Subject: Small air slide table for clean-room assembly machines

We supply motion units to builders of assembly machines for small electronic parts. They need a compact pneumatic slide table that moves a gripper or probe to a part and back. We expect to take 2,000 a year, at no more than 150 euros each.

The stroke is 30 mm. The retracted end must be adjustable by at least 4 mm from behind, with the slide in place. Tools weigh up to 0.6 kg, and the table speed goes up to 500 mm/s. At 0.5 MPa it should push outwards with 20 N. Supply goes up to 0.7 MPa, and the unit must pass a proof test at 1.05 MPa. Overhanging tools put a static pitching moment of 1.2 N m on the table.

The tool face must lie 20 mm above the mounting face, as existing tooling is built to that height. Retracted, the unit may be 95 mm long and 38 mm wide over everything. It often rides on another axis, so keep it under 140 g.

It must fit these interfaces:
- Base: three bolts in line at 20 mm pitch, M4 from below or M3 from above, with 2.5 mm dowels on the same line, 5.5 and 33.5 mm from the first bolt.
- Tool face: six M3 in two rows 20 mm apart, at 20 mm pitch, with 2.5 mm dowels midway between the last two pairs. Light tools go on the front with three M3 at 6 mm pitch.
- Air: M3 fittings, all on one side. The other side takes 4 mm round position switches.

The machines stand in clean rooms. Each has a vacuum line with an M3 fitting to draw off particles.

We assume you have the usual pneumatics shop, with machining, grinding, presswork and assembly, and suppliers for castings, profiles, mouldings, sintered parts, heat treatment and plating.

## Design

**What 20 mm of height has to hold**

The height must hold an air drive, a guide and a tool face with M3 threads. Three load cases follow from the email:
- Thrust: 20 N after friction, so I aim for about 28 N on piston area.
- Guide: 1.2 N m of static pitch, plus shocks at the stops.
- Stops: 0.6 kg of tool and about 0.06 kg of moving parts at 500 mm/s carry 0.5 × 0.66 × 0.5² = 0.083 J. Soft stops of this size take far less, so energy will limit speed.

**Decisions**

1. **Two 6 mm cylinders side by side.** Their area is 56.5 mm², which gives 28 N out at 0.5 MPa. With 3 mm rods, 21 N is left inwards. A single bore of equal area would be 8.5 mm. With the same end grooves and walls, it would raise the rail seat from 11.1 to 13.6 mm and leave 6.4 mm for rail and table. In the middle it would also block the mounting bolts. The two bores lie 12.5 mm apart, with the bolts between them.

2. **A crossed roller guide.** A 7 mm recirculating ball rail with its carriage stands 8 mm high. On the 11.1 mm seat that leaves 0.9 mm of table. Crossed rollers run between rails that lie side by side, so the deck over the outer rails is 3.7 mm thick.

3. **Ten 2 mm rollers a row.** They stand at 2.6 mm pitch, crosswise in turn.
   - Half of them carry a given pitch. The end roller takes 1,200 × 11.7 / 558 = 25 N vertically (558 mm² is the sum of the carrying rollers' squared distances), or 36 N square to its raceway. With up to 15 N of preload, that is about 50 N.
   - Each raceway offers 0.87 mm of contact, so the stress is about 1,440 MPa. Hardened steel stands about 4,000 MPa.
   - Each row travels 15 mm, half the stroke. The centre rail is 45 mm and the outer rails 48 mm, which leaves 1 mm before the row's stop plates at full stroke.
   - Three set screws in the left skirt press that rail inwards and take out the play.

4. **Body and table cut from extruded profiles.** The switch grooves are 4.2 mm round behind 3.4 mm mouths and run the whole 63 mm. A die gives them free, while milling would need an undercutting tool on every piece. Die casting costs more in tooling and risks pores in the bores. The price aim therefore settles on profiles. Steel is nearly three times as heavy, so both are aluminium 6063-T6.

5. **Air joined inside the body.** Each M3 air port on the right feeds the near bore through a 1 mm orifice. The ports lie level with two mounting holes, so the drillings to the far bore are moved 4 mm back and closed with pressed balls. The bores widen in steps towards the ends, so seals pass the cross holes unsqueezed.

6. **Rods that only push and pull.** A bushing joins each rod to the front plate with 0.2 mm of sideways freedom and 0.06 mm of end play on each side. Small errors between guide and bores therefore don't load the rods.

7. **Soft stops outside and inside.**
   - Retraction ends on a TPU tip in an M5 stud, adjustable from behind. With E = 50 MPa its stiffness is 50 × 11.34 / 2.2 = 258 N/mm. I limit each blow to 0.018 J. With 30 N of thrust behind it, the tip alone then yields 0.5 mm, with 130 N. If the stud is backed off by more than 0.3 mm, an end bumper on the front plate takes over.
   - Extension ends on two TPU rings inside the cylinders, with about 270 N together. They need no length outside.
   - That 270 N acts 8.7 mm below the rollers. With the tool's centre 10 mm above the table, the shock is at most 270 × 24.4 = 6.6 N m, as the drive's own thrust takes a little off. With the static 1.2 N m on top, the worst roller sees about 250 N and 3,200 MPa.

8. **Suction ahead of the rod seals.** A ring chamber round each rod leads to a third M3 port on the right, so what passes the seals can be drawn off.

**How the pieces are made**

- Body, table: sawn profile, milled, anodised. The bores are reamed after every hole that crosses them.
- Front plate, bracket: aluminium 6061-T6, milled from flat bar.
- Rails: tool steel O1, milled soft, hardened, ground. A relief at each vee's root gives the wheel run-out.
- Pistons, magnet carriers, seal supports: brass, turned. Rod covers: aluminium, turned. Adjuster stud: free-cutting steel, turned and plated.
- Rods, bushings: stainless steel 303, turned. The rods are then ground centreless.
- Stop plates, bushing washers: hard 301 strip, blanked in one stroke.
- Roller cages (PA6), head caps (acetal), rod bumpers (TPU): moulded. The adjuster tip and the end bumper share one TPU mould, which serves the price.
- Bought: rollers, magnet, seals, retaining rings, balls, screws, lock nut.

There is no wiring inside. One ring magnet in the left cylinder works the switches. Hoses stay on the fixed body.

**Building it from the guide outwards**

1. Press the balls into the body.
2. Fit the front stop plates of all three rails, then screw the outer rails under the table.
3. In a fixture, feed the filled cages in from the rear, fit the remaining stop plates, set the preload and tighten the left rail.
4. Set the guide in the body's seat and screw it down from below.
5. Build the rods with bumper, carrier, magnet (left only), piston and seal. Push them in from the front, then fit covers, supports and rings.
6. Fit washers, front plate and bushings. A key through each open rear bore holds the piston while its bushing is tightened to 0.21 N m. Then screw the plate to the table, retracted, so that the rods centre themselves.
7. Close the rear with head caps and rings, then fit bracket, stud and nut.
8. Test for leaks, stroke and free running.

For mounting from above, M3 screws drop through 7 mm holes in the table, which line up at full retraction. The head caps come out once the bracket is off.

**Check against the email**

Two changes called for below are not yet drawn in the model that follows, and it can't be released until both are in.

- Stroke 30 mm: met while the roller rows keep their place, **missed** at 0.5 MPa once one has crept and at 0.7 MPa once both have, or inwards once one has (see the end). The extended end is soft: end play (0.2 mm at the rod covers, 0.06 mm at the bushings) and 0.19 mm of squash add up to about 0.45 mm.
- Adjustment 4 mm: met, 5 mm.
- 20 N out: 28 N before friction; friction to be tested.
- 0.6 kg and 500 mm/s: each met alone, **missed together**. At 0.018 J the table may arrive at 500 mm/s with 0.08 kg, and at 230 mm/s with 0.6 kg. Each end needs a hydraulic shock absorber that takes 0.083 J plus the work of the thrust. Its room is to be worked out, with 10.5 mm of length, 4 mm of width and about 10 g to spare.
- 1.2 N m static: met, 1,440 of 4,000 MPa at the worst roller. The 6.6 N m shock on top of it, 3,200 MPa, is to be tested, and the true height of the tools' centre has to come from the buyer.
- Proof pressure 1.05 MPa: the thinnest wall, beside the front mounting hole's counterbore, sees about 1.05 × 6.6 / (2 × 0.74) = 4.7 MPa, while 6063-T6 yields at about 170 MPa; tightness to be tested.
- Height 20 mm: met, with 11.1 up to the seat, 5.2 of guide and 3.7 of deck. Width: 34 mm as drawn, without air fittings. To stay within 38 mm, these may stand out 6.5 mm from the body's side, so a type that short must be chosen. Length: 84.5 mm as drawn, with the stud.
- Mass under 140 g: about 130 g as drawn. Width, length and mass are to be checked again with the shock absorbers in.
- Interfaces: met (base bolts 11, 31 and 51 mm from the rear, dowels at 16.5 and 44.5 mm; tool holes 20 mm apart both ways, front ones 6 mm), but tool screws may enter only 3.5 mm, as four of the holes end on the rails. Whether the existing tooling's screws are that short is an open question to the buyer.
- Clean room: to be tested. The suction serves the rods; the roller guide has none, nor will the shock absorbers, which can seep oil. The absorbers must therefore be of a type sealed for clean rooms, and if the test finds too many particles from the guide, it needs a path to the vacuum as well.
- 150 euros: not costed; parts and assembly must first be priced at 2,000 a year. Profiles, mouldings, the shared mould and bought rollers serve it; two shock absorbers and two pinions work against it.

Two more points stay open. If a roller row creeps, pushing it back takes up to 10 × 15 × 2 × 0.1 = 30 N, more than the drive gives at 0.5 MPa. Both rows together take up to 60 N, more than the 56.5 × 0.7 = 40 N at 0.7 MPa. Inwards the rods leave 42.4 × 0.7 = 30 N before friction, so there even one crept row can stop the table. Each cage therefore needs a pinion that meshes with a rack on both its rails, so that it can't creep. Its room and its way in are to be worked out, as a pinion can't slide in between two standing racks; it may cost a roller in each row, and it raises the price. And there is no brake: vented, the table moves freely, so a vertical axis needs a lock outside. We must ask whether any unit will work upright.

design.py (build123d, millimetres) builds the pieces and their assembly, and ends with product, the parts list, where each made piece names the folder of its shop programs. Its other words: bodies: what moves as one, the first standing still; joins: how the copies of a body hold; joints: a tree, each at 0 in the pose drawn; after: joints that move first; holds_by: the pair that keeps a setting, or hand, or load; flexible: thin and springy; stops: copies that meet at the end of a range; couples: gears, screws, belts and cables; order: each copy with the way it comes from, and how far; show: about six seconds of the product at work; stands: false if it is held, hung or bolted down; mounted: what a wall, door or bench holds; planet: wheels on a carrier; carries: the load of its use; yearly: how many are made in a year; spec: the ratings, loads, sizes and flows of such a product; drives: what moves each axis; tools: tool points with their payload.

FILE: design.py
"""Twin-bore pneumatic slide table: 6 mm bores, 30 mm stroke, crossed roller guide, retraction adjuster."""
import math

from build123d import *


# Axis: the table runs along +y; the body's rear face is y = 0
stroke = 30
overtravel = 0.3  # further retraction with the adjuster backed off
adjust_range = 5
height = 20
edge_break = 0.2
lead_in = 0.3

# ISO metric coarse threads
M1_6, M2, M2_5, M3, M4, M5 = 1.6, 2, 2.5, 3, 4, 5
pitch = {M1_6: 0.35, M2: 0.4, M2_5: 0.45, M3: 0.5, M4: 0.7, M5: 0.8}
clearance_d = {M1_6: 1.8, M2: 2.3, M2_5: 2.8}
counterbore_d = {M2: 4.1, M2_5: 4.8, M3: 6}
cap_head = {M2: (3.8, 1.5), M2_5: (4.5, 2)}  # ISO 4762 head and key
drill_point = 140
ream_stock, ream_room = 0.2, 0.6  # a pilot hole is so much smaller and deeper
tap_run_out = 2  # pitches of drilled hole under a blind thread
socket_af = {2: 2.05, 2.5: 2.55}  # for ISO 2936 keys: the middle of the ISO 4762 socket, 0.02 to 0.08 over the key
socket_pilot_d = {2: 2.1, 2.5: 2.6}

# Body
body_w, body_h = 31, 11.7
body_l = 63  # with room for the clean-room suction chambers
body_chamfer = 0.4
seat_w, seat_z = 10.5, 11.1
top_flute_x, top_flute_w, top_flute_depth = 8, 3, 0.6
base_flute_x, base_flute_w, base_flute_depth = 7.5, 5, 0.6
sensor_x, sensor_d, sensor_mouth, sensor_pitch = -13.2, 4.2, 3.4, 5.2  # grooves for 4 mm round switches
pin_hole_xs, pin_hole_y, pin_hole_d = (-4, 1.5), 2.5, 1.3
pin_hole_depth = 0.8
mount_ys = (11, 31, 51)
mount_thread_l = 8  # M4 from below, or M3 through from above
dowel_d, dowel_depth, dowel_slot_l = 2.5, 2.5, 3.5  # for ISO 2338 dowels
base_dowel_y, base_slot_y = 44.5, 16.5

# Cylinders
bore_d, bore_x, bore_z = 6, 6.25, 5.6
# Each bore narrows in steps, so that a seal passes every cross hole and ring groove unsqueezed and then meets a cone
recess_d = 8
rear_recess_l, front_recess_l = 2.7, 5.2  # the O-rings are 7.9 across as they pass
gland_d, rear_gland_l, front_gland_l = 7.5, 5, 10  # where the O-rings seal; depths from the end faces
relief_d, relief_l = 6.6, 17.4  # takes the front air holes; the piston seal is 6.4 across as it passes
gland_lead, bore_lead, seal_lead_angle = 0.2, 0.25, 60
ring_groove_d, ring_groove_w, ring_land = 8.4, 0.5, 0.7  # ANSI B27.7 3BM1-8
ring_t, ring_section, ring_offset = 0.4, 0.65, 0.2
ring_eye_r, ring_eye_d, ring_lug_d, ring_eye_angle = 3.3, 0.8, 1.5, 30
ring_turn = 170  # where the gap points
ring_play = 0.2  # end play of cap, cover and support behind their ring
ring_inner = ring_land + ring_t + ring_play

# Air: M3 x 0.5 ports in the right side
port_ys = (11, 51)  # extend, retract
port_depth, orifice_d = 3.5, 1
passage_ys, passage_d = (7, 47), 2  # cross drillings that join the two bores
passage_l = 19.3
plug_d, plug_grip, plug_seat_l = 2.5, 0.03, 2.5  # balls pressed in with anaerobic sealant
plug_sink = 1.6

# Rod, piston and seals
rod_d, rod_play = 3, 0.04
shoulder_d, rod_lead_l = 2.7, 0.4  # a shallow taper leads into rod seal and bumper
thread_run_out = 1
piston_y, piston_d, piston_l = 12, 5.9, 3
piston_boss_d, piston_boss_l, piston_thread_l = 4, 4, 3.6
piston_key, piston_socket_l, piston_pilot_l = 2, 1.3, 1.5
piston_groove_d, piston_groove_w = 3.6, 1.1
piston_seal_w, piston_seal_crown, piston_seal_foot = 0.9, 0.6, 0.4
seal_squeeze = 0.2
magnet_d, magnet_bore, magnet_l = 5.6, 3.5, 2
carrier_d, carrier_flange, carrier_bore = 5, 0.8, 2.05
hub_d, hub_l = magnet_bore - 0.15, magnet_l + 0.2  # the hub takes the piston's clamping force off the magnet
slip = 0.08  # clearance of covers and supports, before coating
bumper_d, bumper_bore, bumper_t = 5, 2.7, 1
nose_d, cover_flange_l, cover_chamfer = 5, 5, 0.1
o_ring_bore, o_ring_cord = 5.7, 1
o_groove_d, o_groove_w, o_groove_land = 5.9, 1.5, 0.8
rod_seal_d, rod_seal_l, rod_seal_lip, seal_pocket_l = 5, 1.8, 0.3, 2
support_bore, suction_groove_d, suction_chamber_d, suction_w, suction_hole_d = 3.2, 6.4, 4.2, 1.5, 1.2
shoulder_y = piston_y + piston_l + hub_l + carrier_flange
cover_y = shoulder_y + bumper_t + stroke
nose_l = body_l - front_gland_l - cover_y
cover_l = nose_l + cover_flange_l
support_y = cover_y + cover_l
support_l = body_l - ring_inner - support_y
suction_y = support_y + support_l / 2

# Head cap
cap_d, cap_hole_d, cap_dish_d, cap_dish_depth = 7.8, 2, 5, 1.5
cap_land_d, cap_nose_d, cap_nose_l, cap_floor = 7.3, 4.8, 1.8, 1
draft = 1
lead_per_d = 0.5 / math.tan(math.radians(seal_lead_angle / 2))
cap_flange_l = rear_recess_l - ring_inner + (gland_d + 2 * gland_lead - cap_d) * lead_per_d
cap_seat_l = rear_gland_l - ring_inner
cap_land_l = cap_seat_l - o_groove_w
cap_l = cap_seat_l + cap_nose_l

# Table; its own origin is on its rear face
table_y, table_l, table_w, table_chamfer = 1.5, 62.5, 32, 1.5
skirt_z, deck_z = 12, 16.3
channel_w, channel_z = 11.8, 16.8
channel_r = 0.4
band_w, band_depth, band_slope = 12.5, 0.2, 20
access_d = 7
access_ys = [y - table_y for y in mount_ys]
tool_x, tool_ys, tool_depth = 10, (17, 37, 57), 4  # six M3; four end on the rails, so tool screws go in 3.5 at most
tool_dowel_depth = 2.2  # blind, over a floor of 0.8
pocket_l, pocket_r = 53.5, 3.5
anvil_x, anvil_t = 11.3, 1.3  # the right skirt turns in behind its rail, so that the adjuster's whole tip lands on metal
corner_r, corner_depth = 1.3, 1  # the cutter's run-out there, which clears the rail's corner
preload_gap = 0.2
preload_l, preload_key, preload_socket_l = 3, 0.9, 1.2  # ISO 4026 M2 in the left skirt
band_z = height - band_depth

# Crossed roller guide
roller_d, roller_l, roller_pitch, roller_count = 2, 1.8, 2.6, 10
roller_chamfer = 0.1
rail_gap, roller_preload = 0.8, 0.001  # 10 to 15 N a roller, at 0.01 N m on each preload screw: a crept row skids back under 30 N
outer_y, outer_w, outer_h = 3, 7.2, 4
outer_l, outer_pitch = 48, 16.5
outer_screw_l, outer_head_depth = 5, 2.1
centre_y, centre_l, centre_w, centre_pitch = 17, 45, 10, 17
foot_w, foot_h = seat_w - 0.06, 0.7
vee_relief_w, vee_relief_depth = IN / 32, 1  # run-out for the grinding wheel
rail_access_d = 5.8  # passes an M3 head
centre_screw_l, centre_head_depth = 12, 2.5
cage_l, cage_h, cage_t, cage_r = 27, 4.4, 0.6, 0.15
spacer_af, spacer_t = 1.8, 2  # square spacers ride in the vees, and those at the ends meet the stop plates
nest_d, nest_l = roller_d + 0.1, roller_l + 0.1
nest_mouth_d = 1.7  # leaves a lip on one side, which the roller presses 0.1 aside as it snaps in
guide_z = deck_z - outer_h / 2
track_x = (centre_w + rail_gap) / 2
outer_x = track_x + rail_gap / 2
vee_depth = (roller_d - roller_preload) * math.cos(math.radians(45)) - rail_gap / 2
pocket_right = outer_x + outer_w
pocket_left = -pocket_right - preload_gap
outer_mid, centre_mid = outer_y + outer_l / 2, centre_y + centre_l / 2
outer_holes = (-outer_pitch, 0, outer_pitch)
centre_holes = (-centre_pitch, 0, centre_pitch)
rail_screw_ys = [outer_mid + y - table_y for y in outer_holes]
corner_x, corner_y = pocket_right + corner_depth - corner_r, anvil_t + corner_r
row_y = (outer_y + centre_y + centre_l) / 2  # at full stroke the cage lies midway between an outer and a centre stop plate

# Roller stop plates and their JCIS 10-70 No. 0 type 2 pan head screws
stop_x, stop_w, stop_h, stop_r, stop_t = 8.2, 5.4, 3.8, 1.2, 0.46
centre_stop_w, centre_stop_x = 10.2, 1.8
pan_d, pan_h, pan_r, pan_l = 2.8, 0.5, 0.3, 3
cross_l, cross_w, cross_depth, cross_turn = 1.7, 0.4, 0.7, 15
end_thread_l = 3.2

# Front plate and floating bushings
plate_y = table_y + table_l
plate_w, plate_h, plate_t, plate_z = 31.5, 19, 5.5, 0.5
plate_screw_x, plate_screw_l, plate_head_depth, plate_thread_l = 12.5, 6, 3.3, 4.5
plate_tool_xs, plate_tool_z = (-6, 0, 6), 13  # M3
bushing_d, bushing_head_l, sleeve_d = 6, 2.3, 3.6
washer_d, washer_bore, washer_t = 6, 2.1, 0.76  # hard strip with a close bore, for the rod's narrow shoulder
bushing_recess_d, sleeve_hole_d, plate_web = 6.5, 4, 2.2
bushing_entry_d, bushing_entry_l = 2.2, 0.4  # clears the run-out of the rod's thread
float_play = 0.06  # each side of the plate's web
bushing_key, bushing_socket_l = 2.5, 1.5
sleeve_l = plate_web + 2 * float_play
washer_y = plate_y - float_play
rod_l = washer_y - shoulder_y
rod_rear_l, rod_front_l = shoulder_y - piston_y, 3.8

# Retraction adjuster
bracket_x, bracket_z, bracket_w, bracket_h, bracket_t = -3, 0.5, 21, 19, 5
bracket_foot_h, upright_w, bracket_chamfer, bracket_r = 10.5, 8, 1.5, 2.5
bracket_screw_xs, bracket_screw_rise = (-0.2, 11.8), 5.8
bracket_screws = [(x, bore_z + s * bracket_screw_rise / 2) for x in bracket_screw_xs for s in (-1, 1)]
socket_turns = (30, 0, 30, 30)
bracket_screw_l, bracket_thread_l = 8, 3.7
adjuster_x, adjuster_z = bracket_x + bracket_w - upright_w / 2, 14.7
adjuster_l, stud_chamfer, stud_key, stud_socket_l = 16.5, 0.5, 2.5, 2.5
nut_af, nut_t, nut_turn = 7, 3, 45
tip_d, tip_l = 3.8, 2.2  # passes the M5 thread's core; 0.018 J and full thrust squash it by 0.5, with 130 N
tip_stem_d, tip_stem_l, tip_grip, tip_lead = 2, 2.5, 0.25, 0.1  # the stem stands on its hole's flat floor
barb_d, barb_l, barb_nose_d = 2.6, 1, 1.8
barb_groove_d, barb_groove_w = 2.7, 1.1
end_bumper_recess_d = 4.4  # with room to bulge
barb_land = tip_stem_l - barb_groove_w
stud_l = adjuster_l - tip_l
end_bumper_sink = tip_l - (plate_y - body_l - overtravel)
barb_room_l = plate_t - end_bumper_sink - barb_land
stud_y = table_y - tip_l

sides = (-1, 1)
bore_xs = [s * bore_x for s in sides]
nests = [((i - (roller_count - 1) / 2) * roller_pitch, 45 * (-1) ** i) for i in range(roller_count)]  # place and lean: neighbours lie crosswise
roller_places = [((s * track_x, row_y + y, guide_z), s * 90 + lean) for s in sides for y, lean in nests]
FROM_BASE = (Align.CENTER, Align.CENTER, Align.MIN)
FROM_TOP = (Align.CENTER, Align.CENTER, Align.MAX)
UP, DOWN, REAR, FRONT, LEFT, RIGHT = (0, 0, 0), (180, 0, 0), (90, 0, 0), (-90, 0, 0), (0, -90, 0), (0, 90, 0)


def facing(way, points):
    """Places whose z axis points that way."""
    return [Location(point, way) for point in points]


def tap_drill(thread):
    return round(thread - pitch[thread], 2)


def point_l(d):
    return d / 2 / math.tan(math.radians(drill_point / 2))


def flat_hole(d, depth):
    Cylinder(d / 2, depth, align=FROM_TOP, mode=Mode.SUBTRACT)


def drilled_hole(d, depth):
    flat_hole(d, depth)
    with Locations((0, 0, -depth)):
        Cone(0, d / 2, point_l(d), align=FROM_TOP, mode=Mode.SUBTRACT)


def chamfer_mouth(d, width, angle=90):
    Cone(d / 2, d / 2 + width, width / math.tan(math.radians(angle / 2)), align=FROM_TOP, mode=Mode.SUBTRACT)


def tapped_hole(thread, depth):
    flat_hole(thread, depth)
    drilled_hole(tap_drill(thread), depth + tap_run_out * pitch[thread])


def reamed_hole(d, depth):
    flat_hole(d, depth)
    drilled_hole(round(d - ream_stock, 1), depth + ream_room)


def hex_socket(across_flats, z, depth):
    """Along the z axis, from the face at z; a positive depth goes up."""
    with BuildSketch(Plane.XY.offset(z)) as hexagon:
        RegularPolygon(across_flats / 2, 6, major_radius=False)
    extrude(hexagon.sketch, depth, mode=Mode.SUBTRACT)


def body_section():
    """The extruded profile: two switch grooves in the left side, two flutes above and two below."""
    with BuildSketch() as section:
        Rectangle(body_w, body_h, align=(Align.CENTER, Align.MIN))
        chamfer(section.vertices(), body_chamfer)
        with Locations([(sensor_x, bore_z + s * sensor_pitch / 2) for s in sides]):
            Circle(sensor_d / 2, mode=Mode.SUBTRACT)
            Rectangle(sensor_d, sensor_mouth, align=(Align.MAX, Align.CENTER), mode=Mode.SUBTRACT)
        for x, w, depth, z, out in ((top_flute_x, top_flute_w, top_flute_depth, body_h, 1), (base_flute_x, base_flute_w, base_flute_depth, 0, -1)):
            radius = w * w / (8 * depth) + depth / 2
            with Locations([(s * x, z + out * (radius - depth)) for s in sides]):
                Circle(radius, mode=Mode.SUBTRACT)
    return section.sketch


def make_body():
    with BuildPart() as body:
        extrude(Plane.XZ * body_section(), body_l, dir=(0, 1, 0))
        # Rail seat
        with Locations((0, body_l / 2, seat_z)):
            Box(seat_w, body_l, body_h, align=FROM_BASE, mode=Mode.SUBTRACT)
        chamfer(body.edges().sort_by_distance((0, 0, seat_z))[0], edge_break)
        with Locations([(x, pin_hole_y, seat_z) for x in pin_hole_xs]):
            drilled_hole(pin_hole_d, pin_hole_depth)
        # Bores, with a gland, a recess and a retaining ring groove at each end
        with Locations(facing(REAR, [(x, 0, bore_z) for x in bore_xs])):
            flat_hole(bore_d, body_l)
        for way, y, recess_l, gland_l in ((REAR, 0, rear_recess_l, rear_gland_l), (FRONT, body_l, front_recess_l, front_gland_l)):
            with Locations(facing(way, [(x, y, bore_z) for x in bore_xs])):
                flat_hole(gland_d, gland_l)
                flat_hole(recess_d, recess_l)
                chamfer_mouth(recess_d, lead_in)
                with Locations((0, 0, -recess_l)):
                    chamfer_mouth(gland_d, gland_lead, seal_lead_angle)
                with Locations((0, 0, -ring_land)):
                    flat_hole(ring_groove_d, ring_groove_w)
        # The pistons go in and out at the front
        with Locations(facing(FRONT, [(x, body_l, bore_z) for x in bore_xs])):
            flat_hole(relief_d, relief_l)
            with Locations((0, 0, -relief_l)):
                chamfer_mouth(bore_d, bore_lead, seal_lead_angle)
        # Air ports, plugged cross drillings and the suction port
        with Locations(facing(RIGHT, [(body_w / 2, y, bore_z) for y in port_ys])):
            tapped_hole(M3, port_depth)
            flat_hole(orifice_d, body_w / 2 - bore_x)
        with Locations(facing(RIGHT, [(body_w / 2, y, bore_z) for y in passage_ys])):
            reamed_hole(plug_d - plug_grip, plug_seat_l)
            flat_hole(passage_d, passage_l)
        with Locations(Location((body_w / 2, suction_y, bore_z), RIGHT)):
            tapped_hole(M3, port_depth)
            flat_hole(passage_d, passage_l)
        # Mounting holes and dowel seats
        with Locations([(0, y, seat_z) for y in mount_ys]):
            CounterBoreHole(M4 / 2, counterbore_d[M3] / 2, seat_z - mount_thread_l)
        with Locations(Location((0, base_dowel_y, 0), DOWN)):
            reamed_hole(dowel_d, dowel_depth)
        with BuildSketch(), Locations((0, base_slot_y)):
            SlotOverall(dowel_slot_l, dowel_d, rotation=90)
        extrude(amount=dowel_depth, mode=Mode.SUBTRACT)
        # Screws of the centre rail and of the bracket
        with Locations(facing(DOWN, [(0, centre_mid + y, 0) for y in centre_holes])):
            CounterBoreHole(clearance_d[M2] / 2, counterbore_d[M2] / 2, centre_head_depth)
        with Locations(facing(REAR, [(x, 0, z) for x, z in bracket_screws])):
            tapped_hole(M2_5, bracket_thread_l)
    return body.part


def table_section():
    """The extruded profile: a shallow band along the top and a channel for the centre rail."""
    with BuildSketch() as section:
        with Locations((0, skirt_z)):
            Rectangle(table_w, height - skirt_z, align=(Align.CENTER, Align.MIN))
            Rectangle(channel_w, channel_z - skirt_z, align=(Align.CENTER, Align.MIN), mode=Mode.SUBTRACT)
        fillet(section.vertices().group_by(Axis.Y)[1], channel_r)
        chamfer(section.vertices().group_by(Axis.Y)[-1], table_chamfer)
        with Locations((0, height)):
            Trapezoid(band_w, band_depth, band_slope, rotation=180, align=(Align.CENTER, Align.MIN), mode=Mode.SUBTRACT)
    return section.sketch


def make_table():
    with BuildPart() as table:
        extrude(Plane.XZ * table_section(), table_l, dir=(0, 1, 0))
        chamfer(table.edges().group_by(Axis.Y)[0].filter_by_position(Axis.Z, height - table_chamfer, height), edge_break)
        # Pocket that seats both outer rails
        with BuildSketch(Plane.XY.offset(skirt_z)) as pocket:
            with Locations((pocket_left, 0)):
                Rectangle(pocket_right - pocket_left, pocket_l, align=Align.MIN)
            fillet(pocket.vertices().group_by(Axis.Y)[-1], pocket_r)
            with Locations((anvil_x, 0)):
                Rectangle(pocket_right - anvil_x, anvil_t, align=Align.MIN, mode=Mode.SUBTRACT)
            with Locations((corner_x, corner_y)):
                Circle(corner_r)
        extrude(amount=deck_z - skirt_z, mode=Mode.SUBTRACT)
        # Access to the body's mounting screws
        with Locations([(0, y, band_z) for y in access_ys]):
            Hole(access_d / 2)
            chamfer_mouth(access_d, edge_break)
        # Tool face
        with Locations([(s * tool_x, y, height) for s in sides for y in tool_ys]):
            tapped_hole(M3, tool_depth)
            chamfer_mouth(M3, edge_break)
        with BuildSketch(Plane.XY.offset(band_z)):
            with Locations((0, tool_ys[2])):
                Circle(dowel_d / 2)
            with Locations((0, tool_ys[1])):
                SlotOverall(dowel_slot_l, dowel_d, rotation=90)
        extrude(amount=-tool_dowel_depth, mode=Mode.SUBTRACT)
        chamfer(table.edges(Select.LAST).group_by(Axis.Z)[-1], edge_break)
        # Rail screws, preload screws and front plate screws
        with Locations([(s * tool_x, y, height) for s in sides for y in rail_screw_ys]):
            Hole(M2 / 2)
            chamfer_mouth(M2, edge_break / 2)
        with Locations(facing(LEFT, [(-table_w / 2, y, guide_z) for y in rail_screw_ys])):
            flat_hole(M2, table_w / 2)
        with Locations(facing(FRONT, [(s * plate_screw_x, table_l, guide_z) for s in sides])):
            tapped_hole(M2_5, plate_thread_l)
    return table.part


def make_front_plate():
    with BuildPart() as plate:
        with BuildSketch(Plane.XZ) as outline:
            with Locations((0, plate_z)):
                Rectangle(plate_w, plate_h, align=(Align.CENTER, Align.MIN))
            chamfer(outline.vertices().group_by(Axis.Y)[-1], table_chamfer)
        extrude(amount=-plate_t)
        with Locations(facing(FRONT, [(x, plate_t, bore_z) for x in bore_xs])):
            CounterBoreHole(sleeve_hole_d / 2, bushing_recess_d / 2, plate_t - washer_t - plate_web)
            chamfer_mouth(bushing_recess_d, lead_in)
        with Locations(facing(REAR, [(x, 0, bore_z) for x in bore_xs])):
            flat_hole(bushing_recess_d, washer_t)
        with Locations(facing(FRONT, [(s * plate_screw_x, plate_t, guide_z) for s in sides])):
            CounterBoreHole(clearance_d[M2_5] / 2, counterbore_d[M2_5] / 2, plate_head_depth)
        with Locations(facing(FRONT, [(x, plate_t, plate_tool_z) for x in plate_tool_xs])):
            Hole(M3 / 2)
            chamfer_mouth(M3, edge_break)
        with Locations(Location((0, 0, bore_z), REAR)):
            CounterBoreHole(tip_stem_d / 2, end_bumper_recess_d / 2, end_bumper_sink)
        with Locations(Location((0, plate_t, bore_z), FRONT)):
            flat_hole(barb_groove_d, barb_room_l)
    return plate.part


def make_bracket():
    with BuildPart() as bracket:
        with BuildSketch(Plane.XZ) as outline:
            with Locations((bracket_x + bracket_w, bracket_z)):
                Rectangle(bracket_w, bracket_foot_h, align=(Align.MAX, Align.MIN))
                Rectangle(upright_w, bracket_h, align=(Align.MAX, Align.MIN))
            fillet(outline.vertices().group_by(Axis.Y)[1].sort_by(Axis.X)[1], bracket_r)
            chamfer(outline.vertices().group_by(Axis.Y)[-1], bracket_chamfer)
        extrude(amount=bracket_t)
        chamfer(bracket.edges().group_by(Axis.Y)[0], edge_break)
        with Locations(facing(REAR, [(x, -bracket_t, z) for x, z in bracket_screws])):
            Hole(clearance_d[M2_5] / 2)
        with Locations(Location((adjuster_x, 0, adjuster_z), FRONT)):
            Hole(M5 / 2)
            chamfer_mouth(M5, edge_break)  # keeps the thread's edge off the tip as it bulges
    return bracket.part


def vee_section():
    """A 90 degree raceway that opens toward -x, with a relief at its root."""
    with BuildSketch() as vee:
        Polygon((0, -vee_depth), (vee_depth, 0), (0, vee_depth), align=None)
        Rectangle(vee_relief_depth, vee_relief_w, align=(Align.MIN, Align.CENTER))
    return vee.sketch


def make_outer_rail():
    """The origin is the middle of the face that has the raceway."""
    with BuildPart() as rail:
        with BuildSketch(Plane.XZ):
            Rectangle(outer_w, outer_h, align=(Align.MIN, Align.CENTER))
            add(vee_section(), mode=Mode.SUBTRACT)
        extrude(amount=outer_l / 2, both=True)
        with Locations(facing(DOWN, [(tool_x - outer_x, y, -outer_h / 2) for y in outer_holes])):
            CounterBoreHole(clearance_d[M2] / 2, counterbore_d[M2] / 2, outer_head_depth)
        for way, end in ((REAR, -1), (FRONT, 1)):
            with Locations(Location((stop_x - outer_x, end * outer_l / 2, 0), way)):
                tapped_hole(M1_6, end_thread_l)
            with Locations(Location((track_x - outer_x, end * outer_l / 2, 0), way)):
                chamfer_mouth(roller_d, lead_in)
    return rail.part


def make_centre_rail():
    """The origin lies midway between the two raceways."""
    with BuildPart() as rail:
        with BuildSketch(Plane.XZ):
            with Locations((0, seat_z - guide_z)):
                Rectangle(centre_w, deck_z - seat_z, align=(Align.CENTER, Align.MIN))
                Rectangle(foot_w, foot_h, align=(Align.CENTER, Align.MIN))
            with Locations(Location((-centre_w / 2, 0)), Location((centre_w / 2, 0), 180)):
                add(vee_section(), mode=Mode.SUBTRACT)
        extrude(amount=centre_l / 2, both=True)
        with Locations([(0, y - centre_mid) for y in mount_ys[1:]]):
            Hole(rail_access_d / 2)
        with Locations([(0, y) for y in centre_holes]):
            Hole(M2 / 2)
        for way, end in ((REAR, -1), (FRONT, 1)):
            with Locations(facing(way, [(s * centre_stop_x, end * centre_l / 2, 0) for s in sides])):
                tapped_hole(M1_6, end_thread_l)
            with Locations(facing(way, [(s * track_x, end * centre_l / 2, 0) for s in sides])):
                chamfer_mouth(roller_d, lead_in)
    return rail.part


def cage_section():
    with BuildSketch() as section:
        Rectangle(spacer_af, spacer_af, rotation=45)
        Rectangle(cage_h, spacer_t, mode=Mode.INTERSECT)
        Rectangle(cage_h, cage_t)
        fillet(section.vertices().group_by(Axis.X)[1] + section.vertices().group_by(Axis.X)[-2], cage_r)
    return section.sketch


def nest_room():
    with BuildPart() as nest:
        Cylinder(nest_d / 2, nest_l)
        fillet(rims(nest), cage_r)
        Cylinder(nest_mouth_d / 2, nest_l, align=FROM_BASE)
    return nest.part


def make_roller_cage():
    """Lies flat, with its length along y. Two side bars join the spacers, whose hollow faces wrap each roller and set its lean.
    A roller goes in along its own axis from +z, and is then captive between a floor on one bar and a lip on the other."""
    nest = nest_room()
    with BuildPart() as cage:
        extrude(Plane.XZ * cage_section(), cage_l / 2, both=True)
        with Locations([Location((0, y, 0), (0, lean, 0)) for y, lean in nests]):
            add(nest, mode=Mode.SUBTRACT)
    return cage.part


def make_outer_stop():
    with BuildPart() as stop:
        with BuildSketch():
            RectangleRounded(stop_w, stop_h, stop_r)
            Circle(clearance_d[M1_6] / 2, mode=Mode.SUBTRACT)
        extrude(amount=stop_t)
    return stop.part


def make_centre_stop():
    with BuildPart() as stop:
        with BuildSketch():
            RectangleRounded(centre_stop_w, stop_h, stop_r)
            with GridLocations(2 * centre_stop_x, 0, 2, 1):
                Circle(clearance_d[M1_6] / 2, mode=Mode.SUBTRACT)
        extrude(amount=stop_t)
    return stop.part


def rims(part):
    """The outer edge of each end face of a round piece."""
    ends = part.faces().filter_by(Axis.Z).sort_by(Axis.Z)
    return ends[0].outer_wire().edges() + ends[-1].outer_wire().edges()


def make_piston_rod():
    """z = 0 is the shoulder that the magnet carrier bears on; both ends are M2.
    It is too thin for flats: a collet may hold the shank's front 3 mm, which never run in the seal."""
    shank_r = (rod_d - rod_play) / 2
    with BuildPart() as rod:
        with BuildSketch(Plane.XZ):
            Polygon((0, 0), (shoulder_d / 2, 0), (shank_r, rod_lead_l), (shank_r, rod_l - rod_lead_l), (shoulder_d / 2, rod_l), (0, rod_l), align=None)
        revolve()
        for end, length in ((Location((0, 0, 0), DOWN), rod_rear_l), (Location((0, 0, rod_l)), rod_front_l)):
            with Locations(end):
                Cylinder(M2 / 2, length, align=FROM_BASE)
        chamfer(rims(rod), lead_in)
    return rod.part


def make_piston():
    """Screwed onto the rod, it clamps the magnet carrier. A key in its socket holds against the floating bushing's key,
    so that both of the rod's joints get 0.21 N m. Thread and socket are blind, so no air passes the seal by."""
    with BuildPart() as piston:
        with BuildSketch(Plane.XZ):
            Rectangle(piston_d / 2, piston_l, align=Align.MIN)
            with Locations((piston_groove_d / 2, piston_l / 2)):
                Rectangle(piston_d, piston_groove_w, align=(Align.MIN, Align.CENTER), mode=Mode.SUBTRACT)
        revolve()
        chamfer(rims(piston), edge_break)
        Cylinder(piston_boss_d / 2, piston_boss_l, align=FROM_TOP)
        chamfer(rims(piston)[0], edge_break)
        with Locations((0, 0, piston_l)):
            tapped_hole(M2, piston_thread_l)
        with Locations(Location((0, 0, -piston_boss_l), DOWN)):
            flat_hole(socket_pilot_d[piston_key], piston_pilot_l)
            chamfer_mouth(socket_pilot_d[piston_key], edge_break)
        hex_socket(socket_af[piston_key], -piston_boss_l, piston_socket_l)
    return piston.part


def make_magnet_carrier():
    """z = 0 is the flange's outer face."""
    with BuildPart() as carrier:
        Cylinder(carrier_d / 2, carrier_flange, align=FROM_BASE)
        Cylinder(hub_d / 2, carrier_flange + hub_l, align=FROM_BASE)
        chamfer(rims(carrier)[-1], edge_break)
        Hole(carrier_bore / 2)
    return carrier.part


def make_rod_cover():
    """z = 0 is the nose, which ends the stroke."""
    with BuildPart() as cover:
        with BuildSketch(Plane.XZ):
            with Locations((0, nose_l)):
                Rectangle((gland_d - slip) / 2, cover_flange_l, align=Align.MIN)
            with Locations((o_groove_d / 2, nose_l + o_groove_land)):
                Rectangle(gland_d, o_groove_w, align=Align.MIN, mode=Mode.SUBTRACT)
        revolve()
        chamfer(rims(cover), cover_chamfer)
        Cylinder(nose_d / 2, nose_l, align=FROM_BASE)
        chamfer(rims(cover)[0], edge_break)
        with Locations((0, 0, cover_l)):
            CounterBoreHole(rod_d / 2, rod_seal_d / 2, seal_pocket_l)
            chamfer_mouth(rod_seal_d, edge_break)
    return cover.part


def make_seal_support():
    """Backs the rod seal; a chamber round the rod leads through a cross hole and a groove to the suction port."""
    with BuildPart() as support:
        with BuildSketch(Plane.XZ):
            Rectangle((recess_d - slip) / 2, support_l, align=Align.MIN)
            with Locations((suction_groove_d / 2, support_l / 2)):
                Rectangle(recess_d, suction_w, align=(Align.MIN, Align.CENTER), mode=Mode.SUBTRACT)
        revolve()
        chamfer(rims(support), edge_break)
        Hole(support_bore / 2)
        with Locations((0, 0, support_l / 2)):
            Cylinder(suction_chamber_d / 2, suction_w, mode=Mode.SUBTRACT)
            Cylinder(suction_hole_d / 2, recess_d, rotation=REAR, mode=Mode.SUBTRACT)
    return support.part


def make_head_cap():
    """z = 0 is the outer face; the flange stops on the gland's cone. The O-ring's seat is an open step, so no parting line crosses it."""
    slope, hole_l = math.tan(math.radians(draft)), cap_l - cap_floor - cap_dish_depth
    with BuildPart() as cap:
        Cylinder(cap_d / 2, cap_flange_l, align=FROM_BASE)
        with Locations((0, 0, cap_flange_l)):
            Cone(cap_d / 2, cap_land_d / 2, (cap_d - cap_land_d) * lead_per_d, align=FROM_BASE)
        Cylinder(cap_land_d / 2, cap_land_l, align=FROM_BASE)
        Cylinder(o_groove_d / 2, cap_seat_l, align=FROM_BASE)
        with Locations((0, 0, cap_seat_l)):
            Cone(cap_nose_d / 2, cap_nose_d / 2 - slope * cap_nose_l, cap_nose_l, align=FROM_BASE)
        chamfer(rims(cap)[-1], lead_in)
        Cone(cap_dish_d / 2, cap_hole_d / 2, cap_dish_depth, align=FROM_BASE, mode=Mode.SUBTRACT)
        with Locations((0, 0, cap_dish_depth)):
            Cone(cap_hole_d / 2, cap_hole_d / 2 - slope * hole_l, hole_l, align=FROM_BASE, mode=Mode.SUBTRACT)
    return cap.part


def make_floating_bushing():
    """z = 0 is the sleeve's end, which clamps the washer against the rod's shoulder; fitted with thread adhesive at 0.21 N m."""
    with BuildPart() as bushing:
        Cylinder(sleeve_d / 2, sleeve_l, align=FROM_BASE)
        with Locations((0, 0, sleeve_l)):
            Cylinder(bushing_d / 2, bushing_head_l, align=FROM_BASE)
        chamfer(rims(bushing), edge_break)
        with Locations(Location((0, 0, 0), DOWN)):
            CounterBoreHole(M2 / 2, bushing_entry_d / 2, bushing_entry_l)
        with Locations((0, 0, sleeve_l + bushing_head_l)):
            flat_hole(socket_pilot_d[bushing_key], bushing_socket_l)
            chamfer_mouth(socket_pilot_d[bushing_key], edge_break)
        hex_socket(socket_af[bushing_key], sleeve_l + bushing_head_l, -bushing_socket_l)
    return bushing.part


def flat_ring(d, bore, thickness):
    with BuildPart() as ring:
        Cylinder(d / 2, thickness, align=FROM_BASE)
        Hole(bore / 2)
    return ring.part


def make_bushing_washer():
    return flat_ring(washer_d, washer_bore, washer_t)


def make_rod_bumper():
    return flat_ring(bumper_d, bumper_bore, bumper_t)


def make_magnet():
    return flat_ring(magnet_d, magnet_bore, magnet_l)


def make_adjuster_stud():
    """M5 all along; z = 0 is the end that takes the tip."""
    with BuildPart() as stud:
        Cylinder(M5 / 2, stud_l, align=FROM_BASE)
        chamfer(rims(stud), stud_chamfer)
        with Locations(Location((0, 0, 0), DOWN)):
            flat_hole(tip_stem_d, tip_stem_l)
            chamfer_mouth(tip_stem_d, tip_lead)
            with Locations((0, 0, -barb_land)):
                flat_hole(barb_groove_d, barb_groove_w)
        with Locations((0, 0, stud_l)):
            drilled_hole(socket_pilot_d[stud_key], stud_socket_l + ream_room)
            chamfer_mouth(socket_pilot_d[stud_key], edge_break)
        hex_socket(socket_af[stud_key], stud_l, -stud_socket_l)
    return stud.part


def make_bumper_plug():
    """The adjuster's tip and the end bumper, with a barb on the stem; z = 0 is under the head."""
    with BuildPart() as plug:
        Cylinder(tip_d / 2, tip_l, align=FROM_BASE)
        fillet(rims(plug)[-1], edge_break)
        Cylinder((tip_stem_d + tip_grip) / 2, tip_stem_l - barb_l, align=FROM_TOP)
        with Locations((0, 0, -tip_stem_l)):
            Cone(barb_nose_d / 2, barb_d / 2, barb_l, align=FROM_BASE)
    return plug.part


def make_lock_nut():
    with BuildPart() as nut:
        Cylinder(nut_af / 2 + nut_t / 3, nut_t, align=FROM_BASE)
        chamfer(rims(nut), nut_t / 3 + edge_break / 2)
        with BuildSketch():
            RegularPolygon(nut_af / 2, 6, major_radius=False)
        extrude(amount=nut_t, mode=Mode.INTERSECT)
        Hole(M5 / 2)
    return nut.part


def make_retaining_ring():
    """Tapered section, with the gap toward +x."""
    gap = math.tan(math.radians(ring_eye_angle)) * ring_groove_d
    with BuildPart() as ring:
        with BuildSketch():
            Circle(ring_groove_d / 2)
            with Locations((ring_offset, 0)):
                Circle(ring_groove_d / 2 - ring_section, mode=Mode.SUBTRACT)
            Polygon((0, 0), (ring_groove_d, -gap), (ring_groove_d, gap), align=None, mode=Mode.SUBTRACT)
            with PolarLocations(ring_eye_r, 2, -ring_eye_angle, 2 * ring_eye_angle, endpoint=True):
                Circle(ring_lug_d / 2)
                Circle(ring_eye_d / 2, mode=Mode.SUBTRACT)
        extrude(amount=ring_t)
    return ring.part


def make_piston_seal():
    """A wide foot under a round crown."""
    section_h = (bore_d - piston_groove_d) / 2 + seal_squeeze
    with BuildPart() as seal:
        with BuildSketch(Plane.XZ), Locations((piston_groove_d / 2, 0)):
            Rectangle(piston_seal_foot, piston_seal_w, align=(Align.MIN, Align.CENTER))
            Rectangle(section_h - piston_seal_crown / 2, piston_seal_crown, align=(Align.MIN, Align.CENTER))
            with Locations((section_h - piston_seal_crown / 2, 0)):
                Circle(piston_seal_crown / 2)
        revolve()
    return seal.part


def make_rod_seal():
    """U-section; the lips, at z = 0, face the pressure."""
    inner, outer, spread = rod_d / 2, rod_seal_d / 2, seal_squeeze / 2
    with BuildPart() as seal:
        with BuildSketch(Plane.XZ):
            Polygon((inner - spread, 0), (inner - spread + rod_seal_lip, 0), ((inner + outer) / 2, rod_seal_l / 2),
                    (outer + spread - rod_seal_lip, 0), (outer + spread, 0), (outer, rod_seal_l / 2),
                    (outer, rod_seal_l), (inner, rod_seal_l), (inner, rod_seal_l / 2), align=None)
        revolve()
    return seal.part


def make_o_ring():
    with BuildPart() as ring:
        Torus((o_ring_bore + o_ring_cord) / 2, o_ring_cord / 2)
    return ring.part


def make_roller():
    with BuildPart() as roller:
        Cylinder(roller_d / 2, roller_l)
        chamfer(rims(roller), roller_chamfer)
    return roller.part


def make_passage_plug():
    with BuildPart() as ball:
        Sphere(plug_d / 2)
    return ball.part


def make_cap_screw(thread, length):
    """ISO 4762."""
    head_d, key = cap_head[thread]
    socket_l = 0.55 * thread
    with BuildPart() as screw:
        Cylinder(head_d / 2, thread, align=FROM_BASE)
        Cylinder(thread / 2, length, align=FROM_TOP)
        chamfer(rims(screw)[0], thread / 10)
        fillet(rims(screw)[-1], head_d / 10)
        hex_socket(key, thread, -socket_l)
        with Locations((0, 0, thread)):
            drilled_hole(key - edge_break, socket_l)
            chamfer_mouth(key - edge_break, lead_in)
    return screw.part


def make_preload_screw():
    """ISO 4026."""
    with BuildPart() as screw:
        Cylinder(M2 / 2, preload_l, align=FROM_TOP)
        chamfer(rims(screw)[0], edge_break)
        with BuildSketch():
            RegularPolygon(preload_key / 2, 6, major_radius=False)
        extrude(amount=-preload_socket_l, mode=Mode.SUBTRACT)
    return screw.part


def make_stop_screw():
    with BuildPart() as screw:
        Cylinder(pan_d / 2, pan_h, align=FROM_BASE)
        Cylinder(M1_6 / 2, pan_l, align=FROM_TOP)
        fillet(rims(screw)[-1], pan_r)
        chamfer(rims(screw)[0], edge_break)
        with BuildSketch(Plane.XZ, Plane.YZ):
            Polygon((-cross_l / 2, pan_h), (-cross_w, pan_h - cross_depth), (cross_w, pan_h - cross_depth), (cross_l / 2, pan_h), align=None)
        extrude(amount=cross_w / 2, both=True, mode=Mode.SUBTRACT)
    return screw.part


def in_bores(y, way=FRONT):
    return facing(way, [(x, y, bore_z) for x in bore_xs])

if __name__ == "__main__":
    outer_rail, cage, roller = make_outer_rail(), make_roller_cage(), make_roller()
    outer_stop, centre_stop, stop_screw = make_outer_stop(), make_centre_stop(), make_stop_screw()
    rod, piston, carrier, rod_bumper = make_piston_rod(), make_piston(), make_magnet_carrier(), make_rod_bumper()
    cover, support, cap, retaining_ring = make_rod_cover(), make_seal_support(), make_head_cap(), make_retaining_ring()
    piston_seal, rod_seal, o_ring, ball = make_piston_seal(), make_rod_seal(), make_o_ring(), make_passage_plug()
    bushing, washer, bumper_plug, preload_screw = make_floating_bushing(), make_bushing_washer(), make_bumper_plug(), make_preload_screw()
    outer_screw, centre_screw = make_cap_screw(M2, outer_screw_l), make_cap_screw(M2, centre_screw_l)
    plate_screw, bracket_screw = make_cap_screw(M2_5, plate_screw_l), make_cap_screw(M2_5, bracket_screw_l)

    outer_ends = [Location((s * stop_x, y, guide_z), way) for way, y in ((REAR, outer_y), (FRONT, outer_y + outer_l)) for s in sides]
    centre_ends = [Location((0, centre_y, guide_z), REAR), Location((0, centre_y + centre_l, guide_z), FRONT)]
    stop_screw_places = outer_ends + [end * Pos(s * centre_stop_x, 0) for end in centre_ends for s in sides]
    ring_places = in_bores(ring_land + ring_t, REAR) + in_bores(body_l - ring_land - ring_t)
    o_ring_places = in_bores(rear_gland_l - o_groove_w / 2) + in_bores(cover_y + nose_l + o_groove_land + o_groove_w / 2)

    assembly = Compound(children=[
        Location((0, 0, 0)) * make_body(),  # Body-1
        *[Location((body_w / 2 - plug_sink, y, bore_z), RIGHT) * ball for y in passage_ys],  # Passage plug
        Location((0, centre_mid, guide_z)) * make_centre_rail(),  # Centre rail-1
        *[Location((0, centre_mid + y, centre_head_depth), DOWN) * centre_screw for y in centre_holes],  # Centre rail screw
        Location((0, table_y, 0)) * make_table(),  # Table-1
        Location((-outer_x, outer_mid, guide_z), (0, 0, 180)) * outer_rail,  # Outer rail-1
        Location((outer_x, outer_mid, guide_z)) * outer_rail,  # Outer rail-2
        *[Location((s * tool_x, outer_mid + y, deck_z - outer_h + outer_head_depth), DOWN) * outer_screw for s in sides for y in outer_holes],  # Outer rail screw
        *[Location((-pocket_right - preload_l, outer_mid + y, guide_z), LEFT) * preload_screw for y in outer_holes],  # Preload screw
        *[Location((s * track_x, row_y, guide_z), way) * cage for s, way in zip(sides, (LEFT, RIGHT))],  # Roller cage
        *[Location(at, (0, lean, 0)) * roller for at, lean in roller_places],  # Roller
        *[place * outer_stop for place in outer_ends],  # Outer stop plate
        *[place * centre_stop for place in centre_ends],  # Centre stop plate
        *[place * Location((0, 0, stop_t), (0, 0, cross_turn)) * stop_screw for place in stop_screw_places],  # Stop plate screw
        *[place * rod for place in in_bores(shoulder_y)],  # Piston rod
        *[place * piston for place in in_bores(piston_y)],  # Piston
        *[place * piston_seal for place in in_bores(piston_y + piston_l / 2)],  # Piston seal
        *[place * carrier for place in in_bores(shoulder_y, REAR)],  # Magnet carrier
        Location((-bore_x, piston_y + piston_l, bore_z), FRONT) * make_magnet(),  # Magnet-1
        *[place * rod_bumper for place in in_bores(shoulder_y)],  # Rod bumper
        *[place * cover for place in in_bores(cover_y)],  # Rod cover
        *[place * rod_seal for place in in_bores(support_y - rod_seal_l)],  # Rod seal
        *[place * support for place in in_bores(support_y)],  # Seal support
        *[place * cap for place in in_bores(ring_inner)],  # Head cap
        *[place * o_ring for place in o_ring_places],  # O-ring
        *[place * Rot(Z=ring_turn) * retaining_ring for place in ring_places],  # Retaining ring
        Location((0, plate_y, 0)) * make_front_plate(),  # Front plate-1
        *[Location((s * plate_screw_x, plate_y + plate_t - plate_head_depth, guide_z), FRONT) * plate_screw for s in sides],  # Front plate screw
        Location((0, plate_y + end_bumper_sink, bore_z), REAR) * bumper_plug,  # End bumper-1
        *[place * washer for place in in_bores(washer_y)],  # Bushing washer
        *[place * bushing for place in in_bores(washer_y + washer_t)],  # Floating bushing
        Location((0, 0, 0)) * make_bracket(),  # Bracket-1
        *[Location((x, -bracket_t, z), REAR) * Rot(Z=turn) * bracket_screw for (x, z), turn in zip(bracket_screws, socket_turns)],  # Bracket screw
        Location((adjuster_x, stud_y, adjuster_z), REAR) * make_adjuster_stud(),  # Adjuster stud-1
        Location((adjuster_x, stud_y, adjuster_z), FRONT) * bumper_plug,  # Adjuster tip-1
        Location((adjuster_x, -bracket_t, adjuster_z), REAR) * Rot(Z=nut_turn) * make_lock_nut(),  # Lock nut-1
    ])


def copies(name, last, first=1):
    return [f"{name}-{i}" for i in range(first, last + 1)]


def thread(male, d, start, end):
    return {"male": male, "d": d, "pitch": pitch[d], "from": start, "to": end}


def put(names, way=None, travel=15):
    names = [names] if isinstance(names, str) else names
    return {"put": names, "from": way, "travel": travel} if way else {"put": names}


def roller_axis(name):
    """Points out of the nest's mouth."""
    lean = math.radians(rollers[name][1])
    return [math.sin(lean), 0, math.cos(lean)]


def roller_hinge(name, carrier):
    at, axis = rollers[name][0], roller_axis(name)
    way = math.copysign(1, at[0] * axis[2])
    return {"name": f"{name} spin", "type": "hinge", "on": carrier, "moves": name.lower(), "at": at, "axis": [way * a for a in axis]}


ABOVE, BELOW, AHEAD, BEHIND = [0, 0, 1], [0, 0, -1], [0, 1, 0], [0, -1, 0]
rollers = dict(zip(copies("Roller", len(roller_places)), roller_places))
rows = {n: copies("Roller", n * roller_count, (n - 1) * roller_count + 1) for n in (1, 2)}
degrees_per_mm = 360 / pitch[M5]
adjust_in = (adjust_range - overtravel) * degrees_per_mm
anodised = "anodised aluminium"

product = {
    "name": "Twin-bore pneumatic slide table, 6 mm bores, 30 mm stroke, with retraction adjuster",
    "yearly": 2000,
    "pieces": {
        "Body": {"folder": "body", "material": "aluminium 6063-T6", "finish": anodised},
        "Table": {"folder": "table", "material": "aluminium 6063-T6", "finish": anodised},
        "Front plate": {"folder": "front_plate", "material": "aluminium 6061-T6", "finish": anodised},
        "Bracket": {"folder": "bracket", "material": "aluminium 6061-T6", "finish": anodised,
                    "threads": [thread(False, M5, [adjuster_x, -bracket_t, adjuster_z], [adjuster_x, 0, adjuster_z])]},
        "Centre rail": {"folder": "centre_rail", "material": "tool steel O1", "finish": "blackened steel"},
        "Outer rail": {"folder": "outer_rail", "material": "tool steel O1", "finish": "blackened steel"},
        "Roller cage": {"folder": "roller_cage", "material": "PA6", "finish": "black plastic"},
        # Hard-rolled strip: the plates' overhanging edges push a crept roller row back
        "Outer stop plate": {"folder": "outer_stop", "material": "stainless spring steel 301", "finish": "stainless steel"},
        "Centre stop plate": {"folder": "centre_stop", "material": "stainless spring steel 301", "finish": "stainless steel"},
        # Bright drawn bar, yield 400 MPa
        "Piston rod": {"folder": "piston_rod", "material": "stainless steel 303", "finish": "stainless steel",
                       "threads": [thread(True, M2, [0, 0, -thread_run_out], [0, 0, -rod_rear_l]),
                                   thread(True, M2, [0, 0, rod_l + thread_run_out], [0, 0, rod_l + rod_front_l])]},
        "Piston": {"folder": "piston", "material": "brass C360", "finish": "brass",
                   "threads": [thread(False, M2, [0, 0, piston_l - piston_thread_l], [0, 0, piston_l])]},
        "Magnet carrier": {"folder": "magnet_carrier", "material": "brass C360", "finish": "brass"},
        # All bumpers are polyurethane of 95 Shore A
        "Rod bumper": {"folder": "rod_bumper", "material": "TPU", "finish": "#c8892c plastic"},
        "Rod cover": {"folder": "rod_cover", "material": "aluminium 6061-T6", "finish": anodised},
        "Seal support": {"folder": "seal_support", "material": "brass C360", "finish": "nickel"},
        "Head cap": {"folder": "head_cap", "material": "acetal (POM)", "finish": "white plastic"},
        "Floating bushing": {"folder": "floating_bushing", "material": "stainless steel 303", "finish": "stainless steel",
                             "threads": [thread(False, M2, [0, 0, bushing_entry_l], [0, 0, sleeve_l + bushing_head_l - bushing_socket_l])]},
        "Bushing washer": {"folder": "bushing_washer", "material": "stainless spring steel 301", "finish": "stainless steel"},
        "Adjuster stud": {"folder": "adjuster_stud", "material": "free-cutting steel 11SMnPb30", "finish": "nickel",
                          "threads": [thread(True, M5, [0, 0, 0], [0, 0, stud_l])]},
        "Adjuster tip": {"folder": "bumper_plug", "material": "TPU", "finish": "#c8892c plastic"},
        "End bumper": {"folder": "bumper_plug", "material": "TPU", "finish": "#c8892c plastic"},
        "Roller": {"bought": "cylindrical bearing roller 2 x 1.8", "material": "bearing steel 100Cr6", "finish": "steel", "grams": 0.044},
        "Magnet": {"bought": "NdFeB ring magnet 5.6 x 3.5 x 2", "material": "neodymium", "finish": "nickel", "grams": 0.22},
        "Piston seal": {"bought": "NBR pneumatic piston seal 6 x 3.6 x 0.9", "material": "rubber NBR", "finish": "black rubber"},
        "Rod seal": {"bought": "NBR U-cup rod lip seal 3 x 5 x 1.8", "material": "rubber NBR", "finish": "black rubber"},
        "O-ring": {"bought": f"ORING {o_ring_bore}x{o_ring_cord}", "material": "rubber NBR"},
        "Retaining ring": {"bought": "internal retaining ring (circlip) ANSI B27.7 3BM1-8", "material": "stainless spring steel 301",
                           "finish": "stainless steel", "flexible": True},
        "Passage plug": {"bought": f"BALL {plug_d}"},
        "Centre rail screw": {"bought": f"ISO4762 M2x{centre_screw_l}", "finish": "nickel"},
        "Outer rail screw": {"bought": f"ISO4762 M2x{outer_screw_l}", "finish": "nickel"},
        "Preload screw": {"bought": f"ISO4026 M2x{preload_l}", "finish": "nickel"},
        "Front plate screw": {"bought": f"ISO4762 M2.5x{plate_screw_l}", "finish": "nickel"},
        "Bracket screw": {"bought": f"ISO4762 M2.5x{bracket_screw_l}", "finish": "nickel"},
        "Stop plate screw": {"bought": "JCIS 10-70 No. 0 type 2 cross recess pan head screw M1.6x3", "material": "cold-heading steel C10C", "finish": "nickel",
                             "threads": [thread(True, M1_6, [0, 0, 0], [0, 0, -pan_l])]},
        "Lock nut": {"bought": "small hexagon nut M5, 7 across flats", "material": "mild steel S235", "finish": "nickel",
                     "threads": [thread(False, M5, [0, 0, 0], [0, 0, nut_t])]},
    },
    "bodies": {
        "body": ["Body-1"],
        "table": ["Table-1", "Front plate-1", "End bumper-1", "Magnet-1", *copies("Outer rail screw", 6), *copies("Preload screw", 3),
                  *copies("Outer stop plate", 4), *copies("Stop plate screw", 4),
                  *[copy for name in ("Outer rail", "Front plate screw", "Floating bushing", "Bushing washer", "Piston rod", "Piston",
                                      "Piston seal", "Magnet carrier", "Rod bumper") for copy in copies(name, 2)]],
        **{f"cage {n}": [f"Roller cage-{n}"] for n in rows},
        **{name.lower(): [name] for name in rollers},
        "stud": ["Adjuster stud-1", "Adjuster tip-1"],
        "nut": ["Lock nut-1"],
    },
    "joins": [
        ["Magnet-1", "Magnet carrier-1", "glue"],
        *[[ring, "Body-1", "snap"] for ring in copies("Retaining ring", 4)],  # 8.8 when free, each springs out into its 8.4 groove
        *[[name, f"Roller cage-{n}", "snap"] for n in rows for name in rows[n]],  # past the lip, then free to turn
        *[[plug, "Body-1", "press"] for plug in copies("Passage plug", 2)],
        *[[f"Rod bumper-{n}", f"Piston rod-{n}", "press"] for n in (1, 2)],
        ["Adjuster tip-1", "Adjuster stud-1", "press"],
        ["End bumper-1", "Front plate-1", "press"],
    ],
    "joints": [
        # The range is that of the adjuster as set; backed off, the table goes 0.3 further in, onto the end bumper
        {"name": "stroke", "type": "slide", "on": "body", "moves": "table", "at": [0, row_y, guide_z], "axis": AHEAD, "range": [0, stroke]},
        *[{"name": f"row {n}", "type": "slide", "on": "body", "moves": f"cage {n}", "at": [s * track_x, row_y, guide_z], "axis": AHEAD,
           "range": [0, stroke / 2]} for n, s in zip(rows, sides)],
        *[roller_hinge(name, f"cage {n}") for n in rows for name in rows[n]],
        # Stud and nut can be screwed right off; their ranges are the 5 mm that are used
        {"name": "adjuster", "type": "screw", "on": "body", "moves": "stud", "at": [adjuster_x, 0, adjuster_z], "axis": AHEAD, "pitch": pitch[M5],
         "range": [-overtravel * degrees_per_mm, adjust_in], "after": {"stroke": stroke, "lock": adjust_in}, "holds_by": ["Lock nut-1", "Bracket-1"]},
        {"name": "lock", "type": "screw", "on": "stud", "moves": "nut", "at": [adjuster_x, -bracket_t, adjuster_z], "axis": BEHIND, "pitch": pitch[M5],
         "range": [0, adjust_in], "holds_by": ["Lock nut-1", "Bracket-1"]},
    ],
    # Each row rolls between a standing and a moving raceway, and so goes half as far as the table.
    "couples": [
        *[{"follows": f"row {n}", "drive": "stroke", "ratio": 0.5, "between": [rows[n][0], f"Outer rail-{n}"], "friction": True, "planet": True}
          for n in rows],
        *[{"follows": f"{name} spin", "drive": "stroke", "ratio": math.degrees(1 / roller_d), "between": [name, "Centre rail-1"],
           "friction": True, "planet": True} for name in rollers],
    ],
    "stops": [
        {"joint": "stroke", "at": 0, "between": ["Table-1", "Adjuster tip-1"]},
        *[{"joint": "stroke", "at": stroke, "between": [f"Rod bumper-{n}", f"Rod cover-{n}"]} for n in (1, 2)],
    ],
    # Two 6 mm pistons, before friction: 28 N out and 21 N in at 0.5 MPa, 39.5 N out and 30 N in at 0.7 MPa.
    # Top speed and full payload don't hold together: the stops take 0.018 J, so the throttles are set for an arrival
    # at 500 mm/s with up to 0.08 kg, at 310 mm/s with 0.3 kg, and at 230 mm/s with 0.6 kg.
    # The unit has no electrics: valve, throttles, dump valve and switches belong to the machine.
    "drives": [{"joint": "stroke", "by": ["Body-1", "Piston-1"], "rated": 28, "peak": 39.5, "speed": 500, "brake": False}],
    "tools": [{"on": "Table-1", "at": [0, table_y + tool_ys[1], height], "payload_kg": 0.6}],
    "carries": [{"on": ["Table-1"], "newtons": 6}],
    "order": [
        put("Body-1"),
        put(copies("Passage plug", 2), [1, 0, 0]),
        # The guide is built and preloaded aside, where the left rail's screws can still be tightened, and goes on and off as a unit
        *[{"group": f"outer rail {n}", "steps": [
            put(f"Outer rail-{n}"), put(f"Outer stop plate-{n + 2}", AHEAD), put(f"Stop plate screw-{n + 2}", AHEAD)]} for n in (1, 2)],
        {"group": "table", "steps": [
            put("Table-1"), put("@outer rail 2", BELOW), put("@outer rail 1", BELOW), put(copies("Outer rail screw", 6), BELOW)]},
        *[{"group": f"row {n}", "steps": [put(f"Roller cage-{n}"), *[put(rows[n][i::2], roller_axis(rows[n][i])) for i in (0, 1)]]} for n in rows],
        # A fixture holds table and centre rail while the filled cages are fed in from the rear, with the left rail still slack
        {"group": "guide", "steps": [
            put("Centre rail-1"),
            put("Centre stop plate-2", AHEAD), put(copies("Stop plate screw", 8, 7), AHEAD),
            put("@table", ABOVE),
            *[put(f"@row {n}", BEHIND, 50) for n in (2, 1)],
            put("Centre stop plate-1", BEHIND, 20), put(copies("Stop plate screw", 6, 5), BEHIND, 20),
            put(copies("Outer stop plate", 2), BEHIND), put(copies("Stop plate screw", 2), BEHIND),
            put(copies("Preload screw", 3), [-1, 0, 0])]},
        put("@guide", ABOVE),
        put(copies("Centre rail screw", 3), BELOW, 20),
        # Cylinders
        *[step for n in (1, 2) for step in (
            {"group": f"rod {n}", "steps": [
                put(f"Piston rod-{n}"), put(f"Rod bumper-{n}", BEHIND), put(f"Magnet carrier-{n}", BEHIND),
                *([put("Magnet-1", BEHIND)] if n == 1 else []), put(f"Piston-{n}", BEHIND), put(f"Piston seal-{n}", BEHIND)]},
            put(f"@rod {n}", AHEAD, 60),
            {"group": f"cover {n}", "steps": [put(f"Rod cover-{n}"), put(f"O-ring-{n + 2}", BEHIND), put(f"Rod seal-{n}", AHEAD)]},
            put(f"@cover {n}", AHEAD, 25))],
        put(copies("Seal support", 2), AHEAD),
        put(copies("Retaining ring", 4, 3), AHEAD),
        # Front plate, with the rods in so that they centre themselves; a key through each open bore holds the piston against its bushing
        put(copies("Bushing washer", 2), AHEAD),
        {"group": "front plate", "steps": [put("Front plate-1"), put("End bumper-1", BEHIND)]},
        put("@front plate", AHEAD),
        put(copies("Floating bushing", 2), AHEAD),
        put(copies("Front plate screw", 2), AHEAD),
        # Head caps
        *[step for n in (1, 2) for step in (
            {"group": f"cap {n}", "steps": [put(f"Head cap-{n}"), put(f"O-ring-{n}", AHEAD)]},
            put(f"@cap {n}", BEHIND))],
        put(copies("Retaining ring", 2), BEHIND),
        # Adjuster
        put("Bracket-1", BEHIND),
        put(copies("Bracket screw", 4), BEHIND),
        {"group": "stud", "steps": [put("Adjuster stud-1"), put("Adjuster tip-1", AHEAD)]},
        put("@stud", BEHIND),
        put("Lock nut-1", BEHIND),
    ],
    "show": [
        {"move": {"stroke": stroke}, "seconds": 1.8}, {"move": {"stroke": 0}, "seconds": 1.8},
        {"move": {"stroke": stroke}, "seconds": 0.6}, {"move": {"stroke": 0}, "seconds": 0.6},
        {"move": {"stroke": stroke}, "seconds": 0.6}, {"move": {"stroke": 0}, "seconds": 0.6},
    ],
    "stands": False,
    "mounted": ["Body-1"],
    "spec": {
        "size": [None, 34, 20],  # with the bracket, which stands 2 beyond the table
        "grams": 120,
        "mates": [["Body-1", "M3"], ["Body-1", "M4"], ["Table-1", "M3"], ["Front plate-1", "M3"]],
        "work": [{"drive": "stroke", "by": "fluid", "out": "stroke", "travel": stroke, "newtons": 20, "rated": 28}],
        "loads": [
            {"on": "Table-1", "newtons": 6, "way": BELOW},  # payload
            {"on": "Front plate-1", "newtons": 35, "way": BELOW, "at": [0, plate_y + plate_t / 2, plate_z + plate_h]},  # 1.2 N m on the guide
            {"joint": "stroke", "newtons": 270},  # 0.018 J and full thrust into the two rod bumpers, the stiffest of the stops
            {"in": "Body-1", "bar": 10.5}],  # proof pressure
        # Each port fills and vents a closed pair of chambers; "out" is a point in the far bore
        "flows": [{"of": "air", "bar": 7, "in": [body_w / 2 - 1, port, bore_z], "out": [-bore_x + bore_d / 2 - 0.5, passage, bore_z], "bore": 0.8}
                  for port, passage in zip(port_ys, passage_ys)],
    },
}
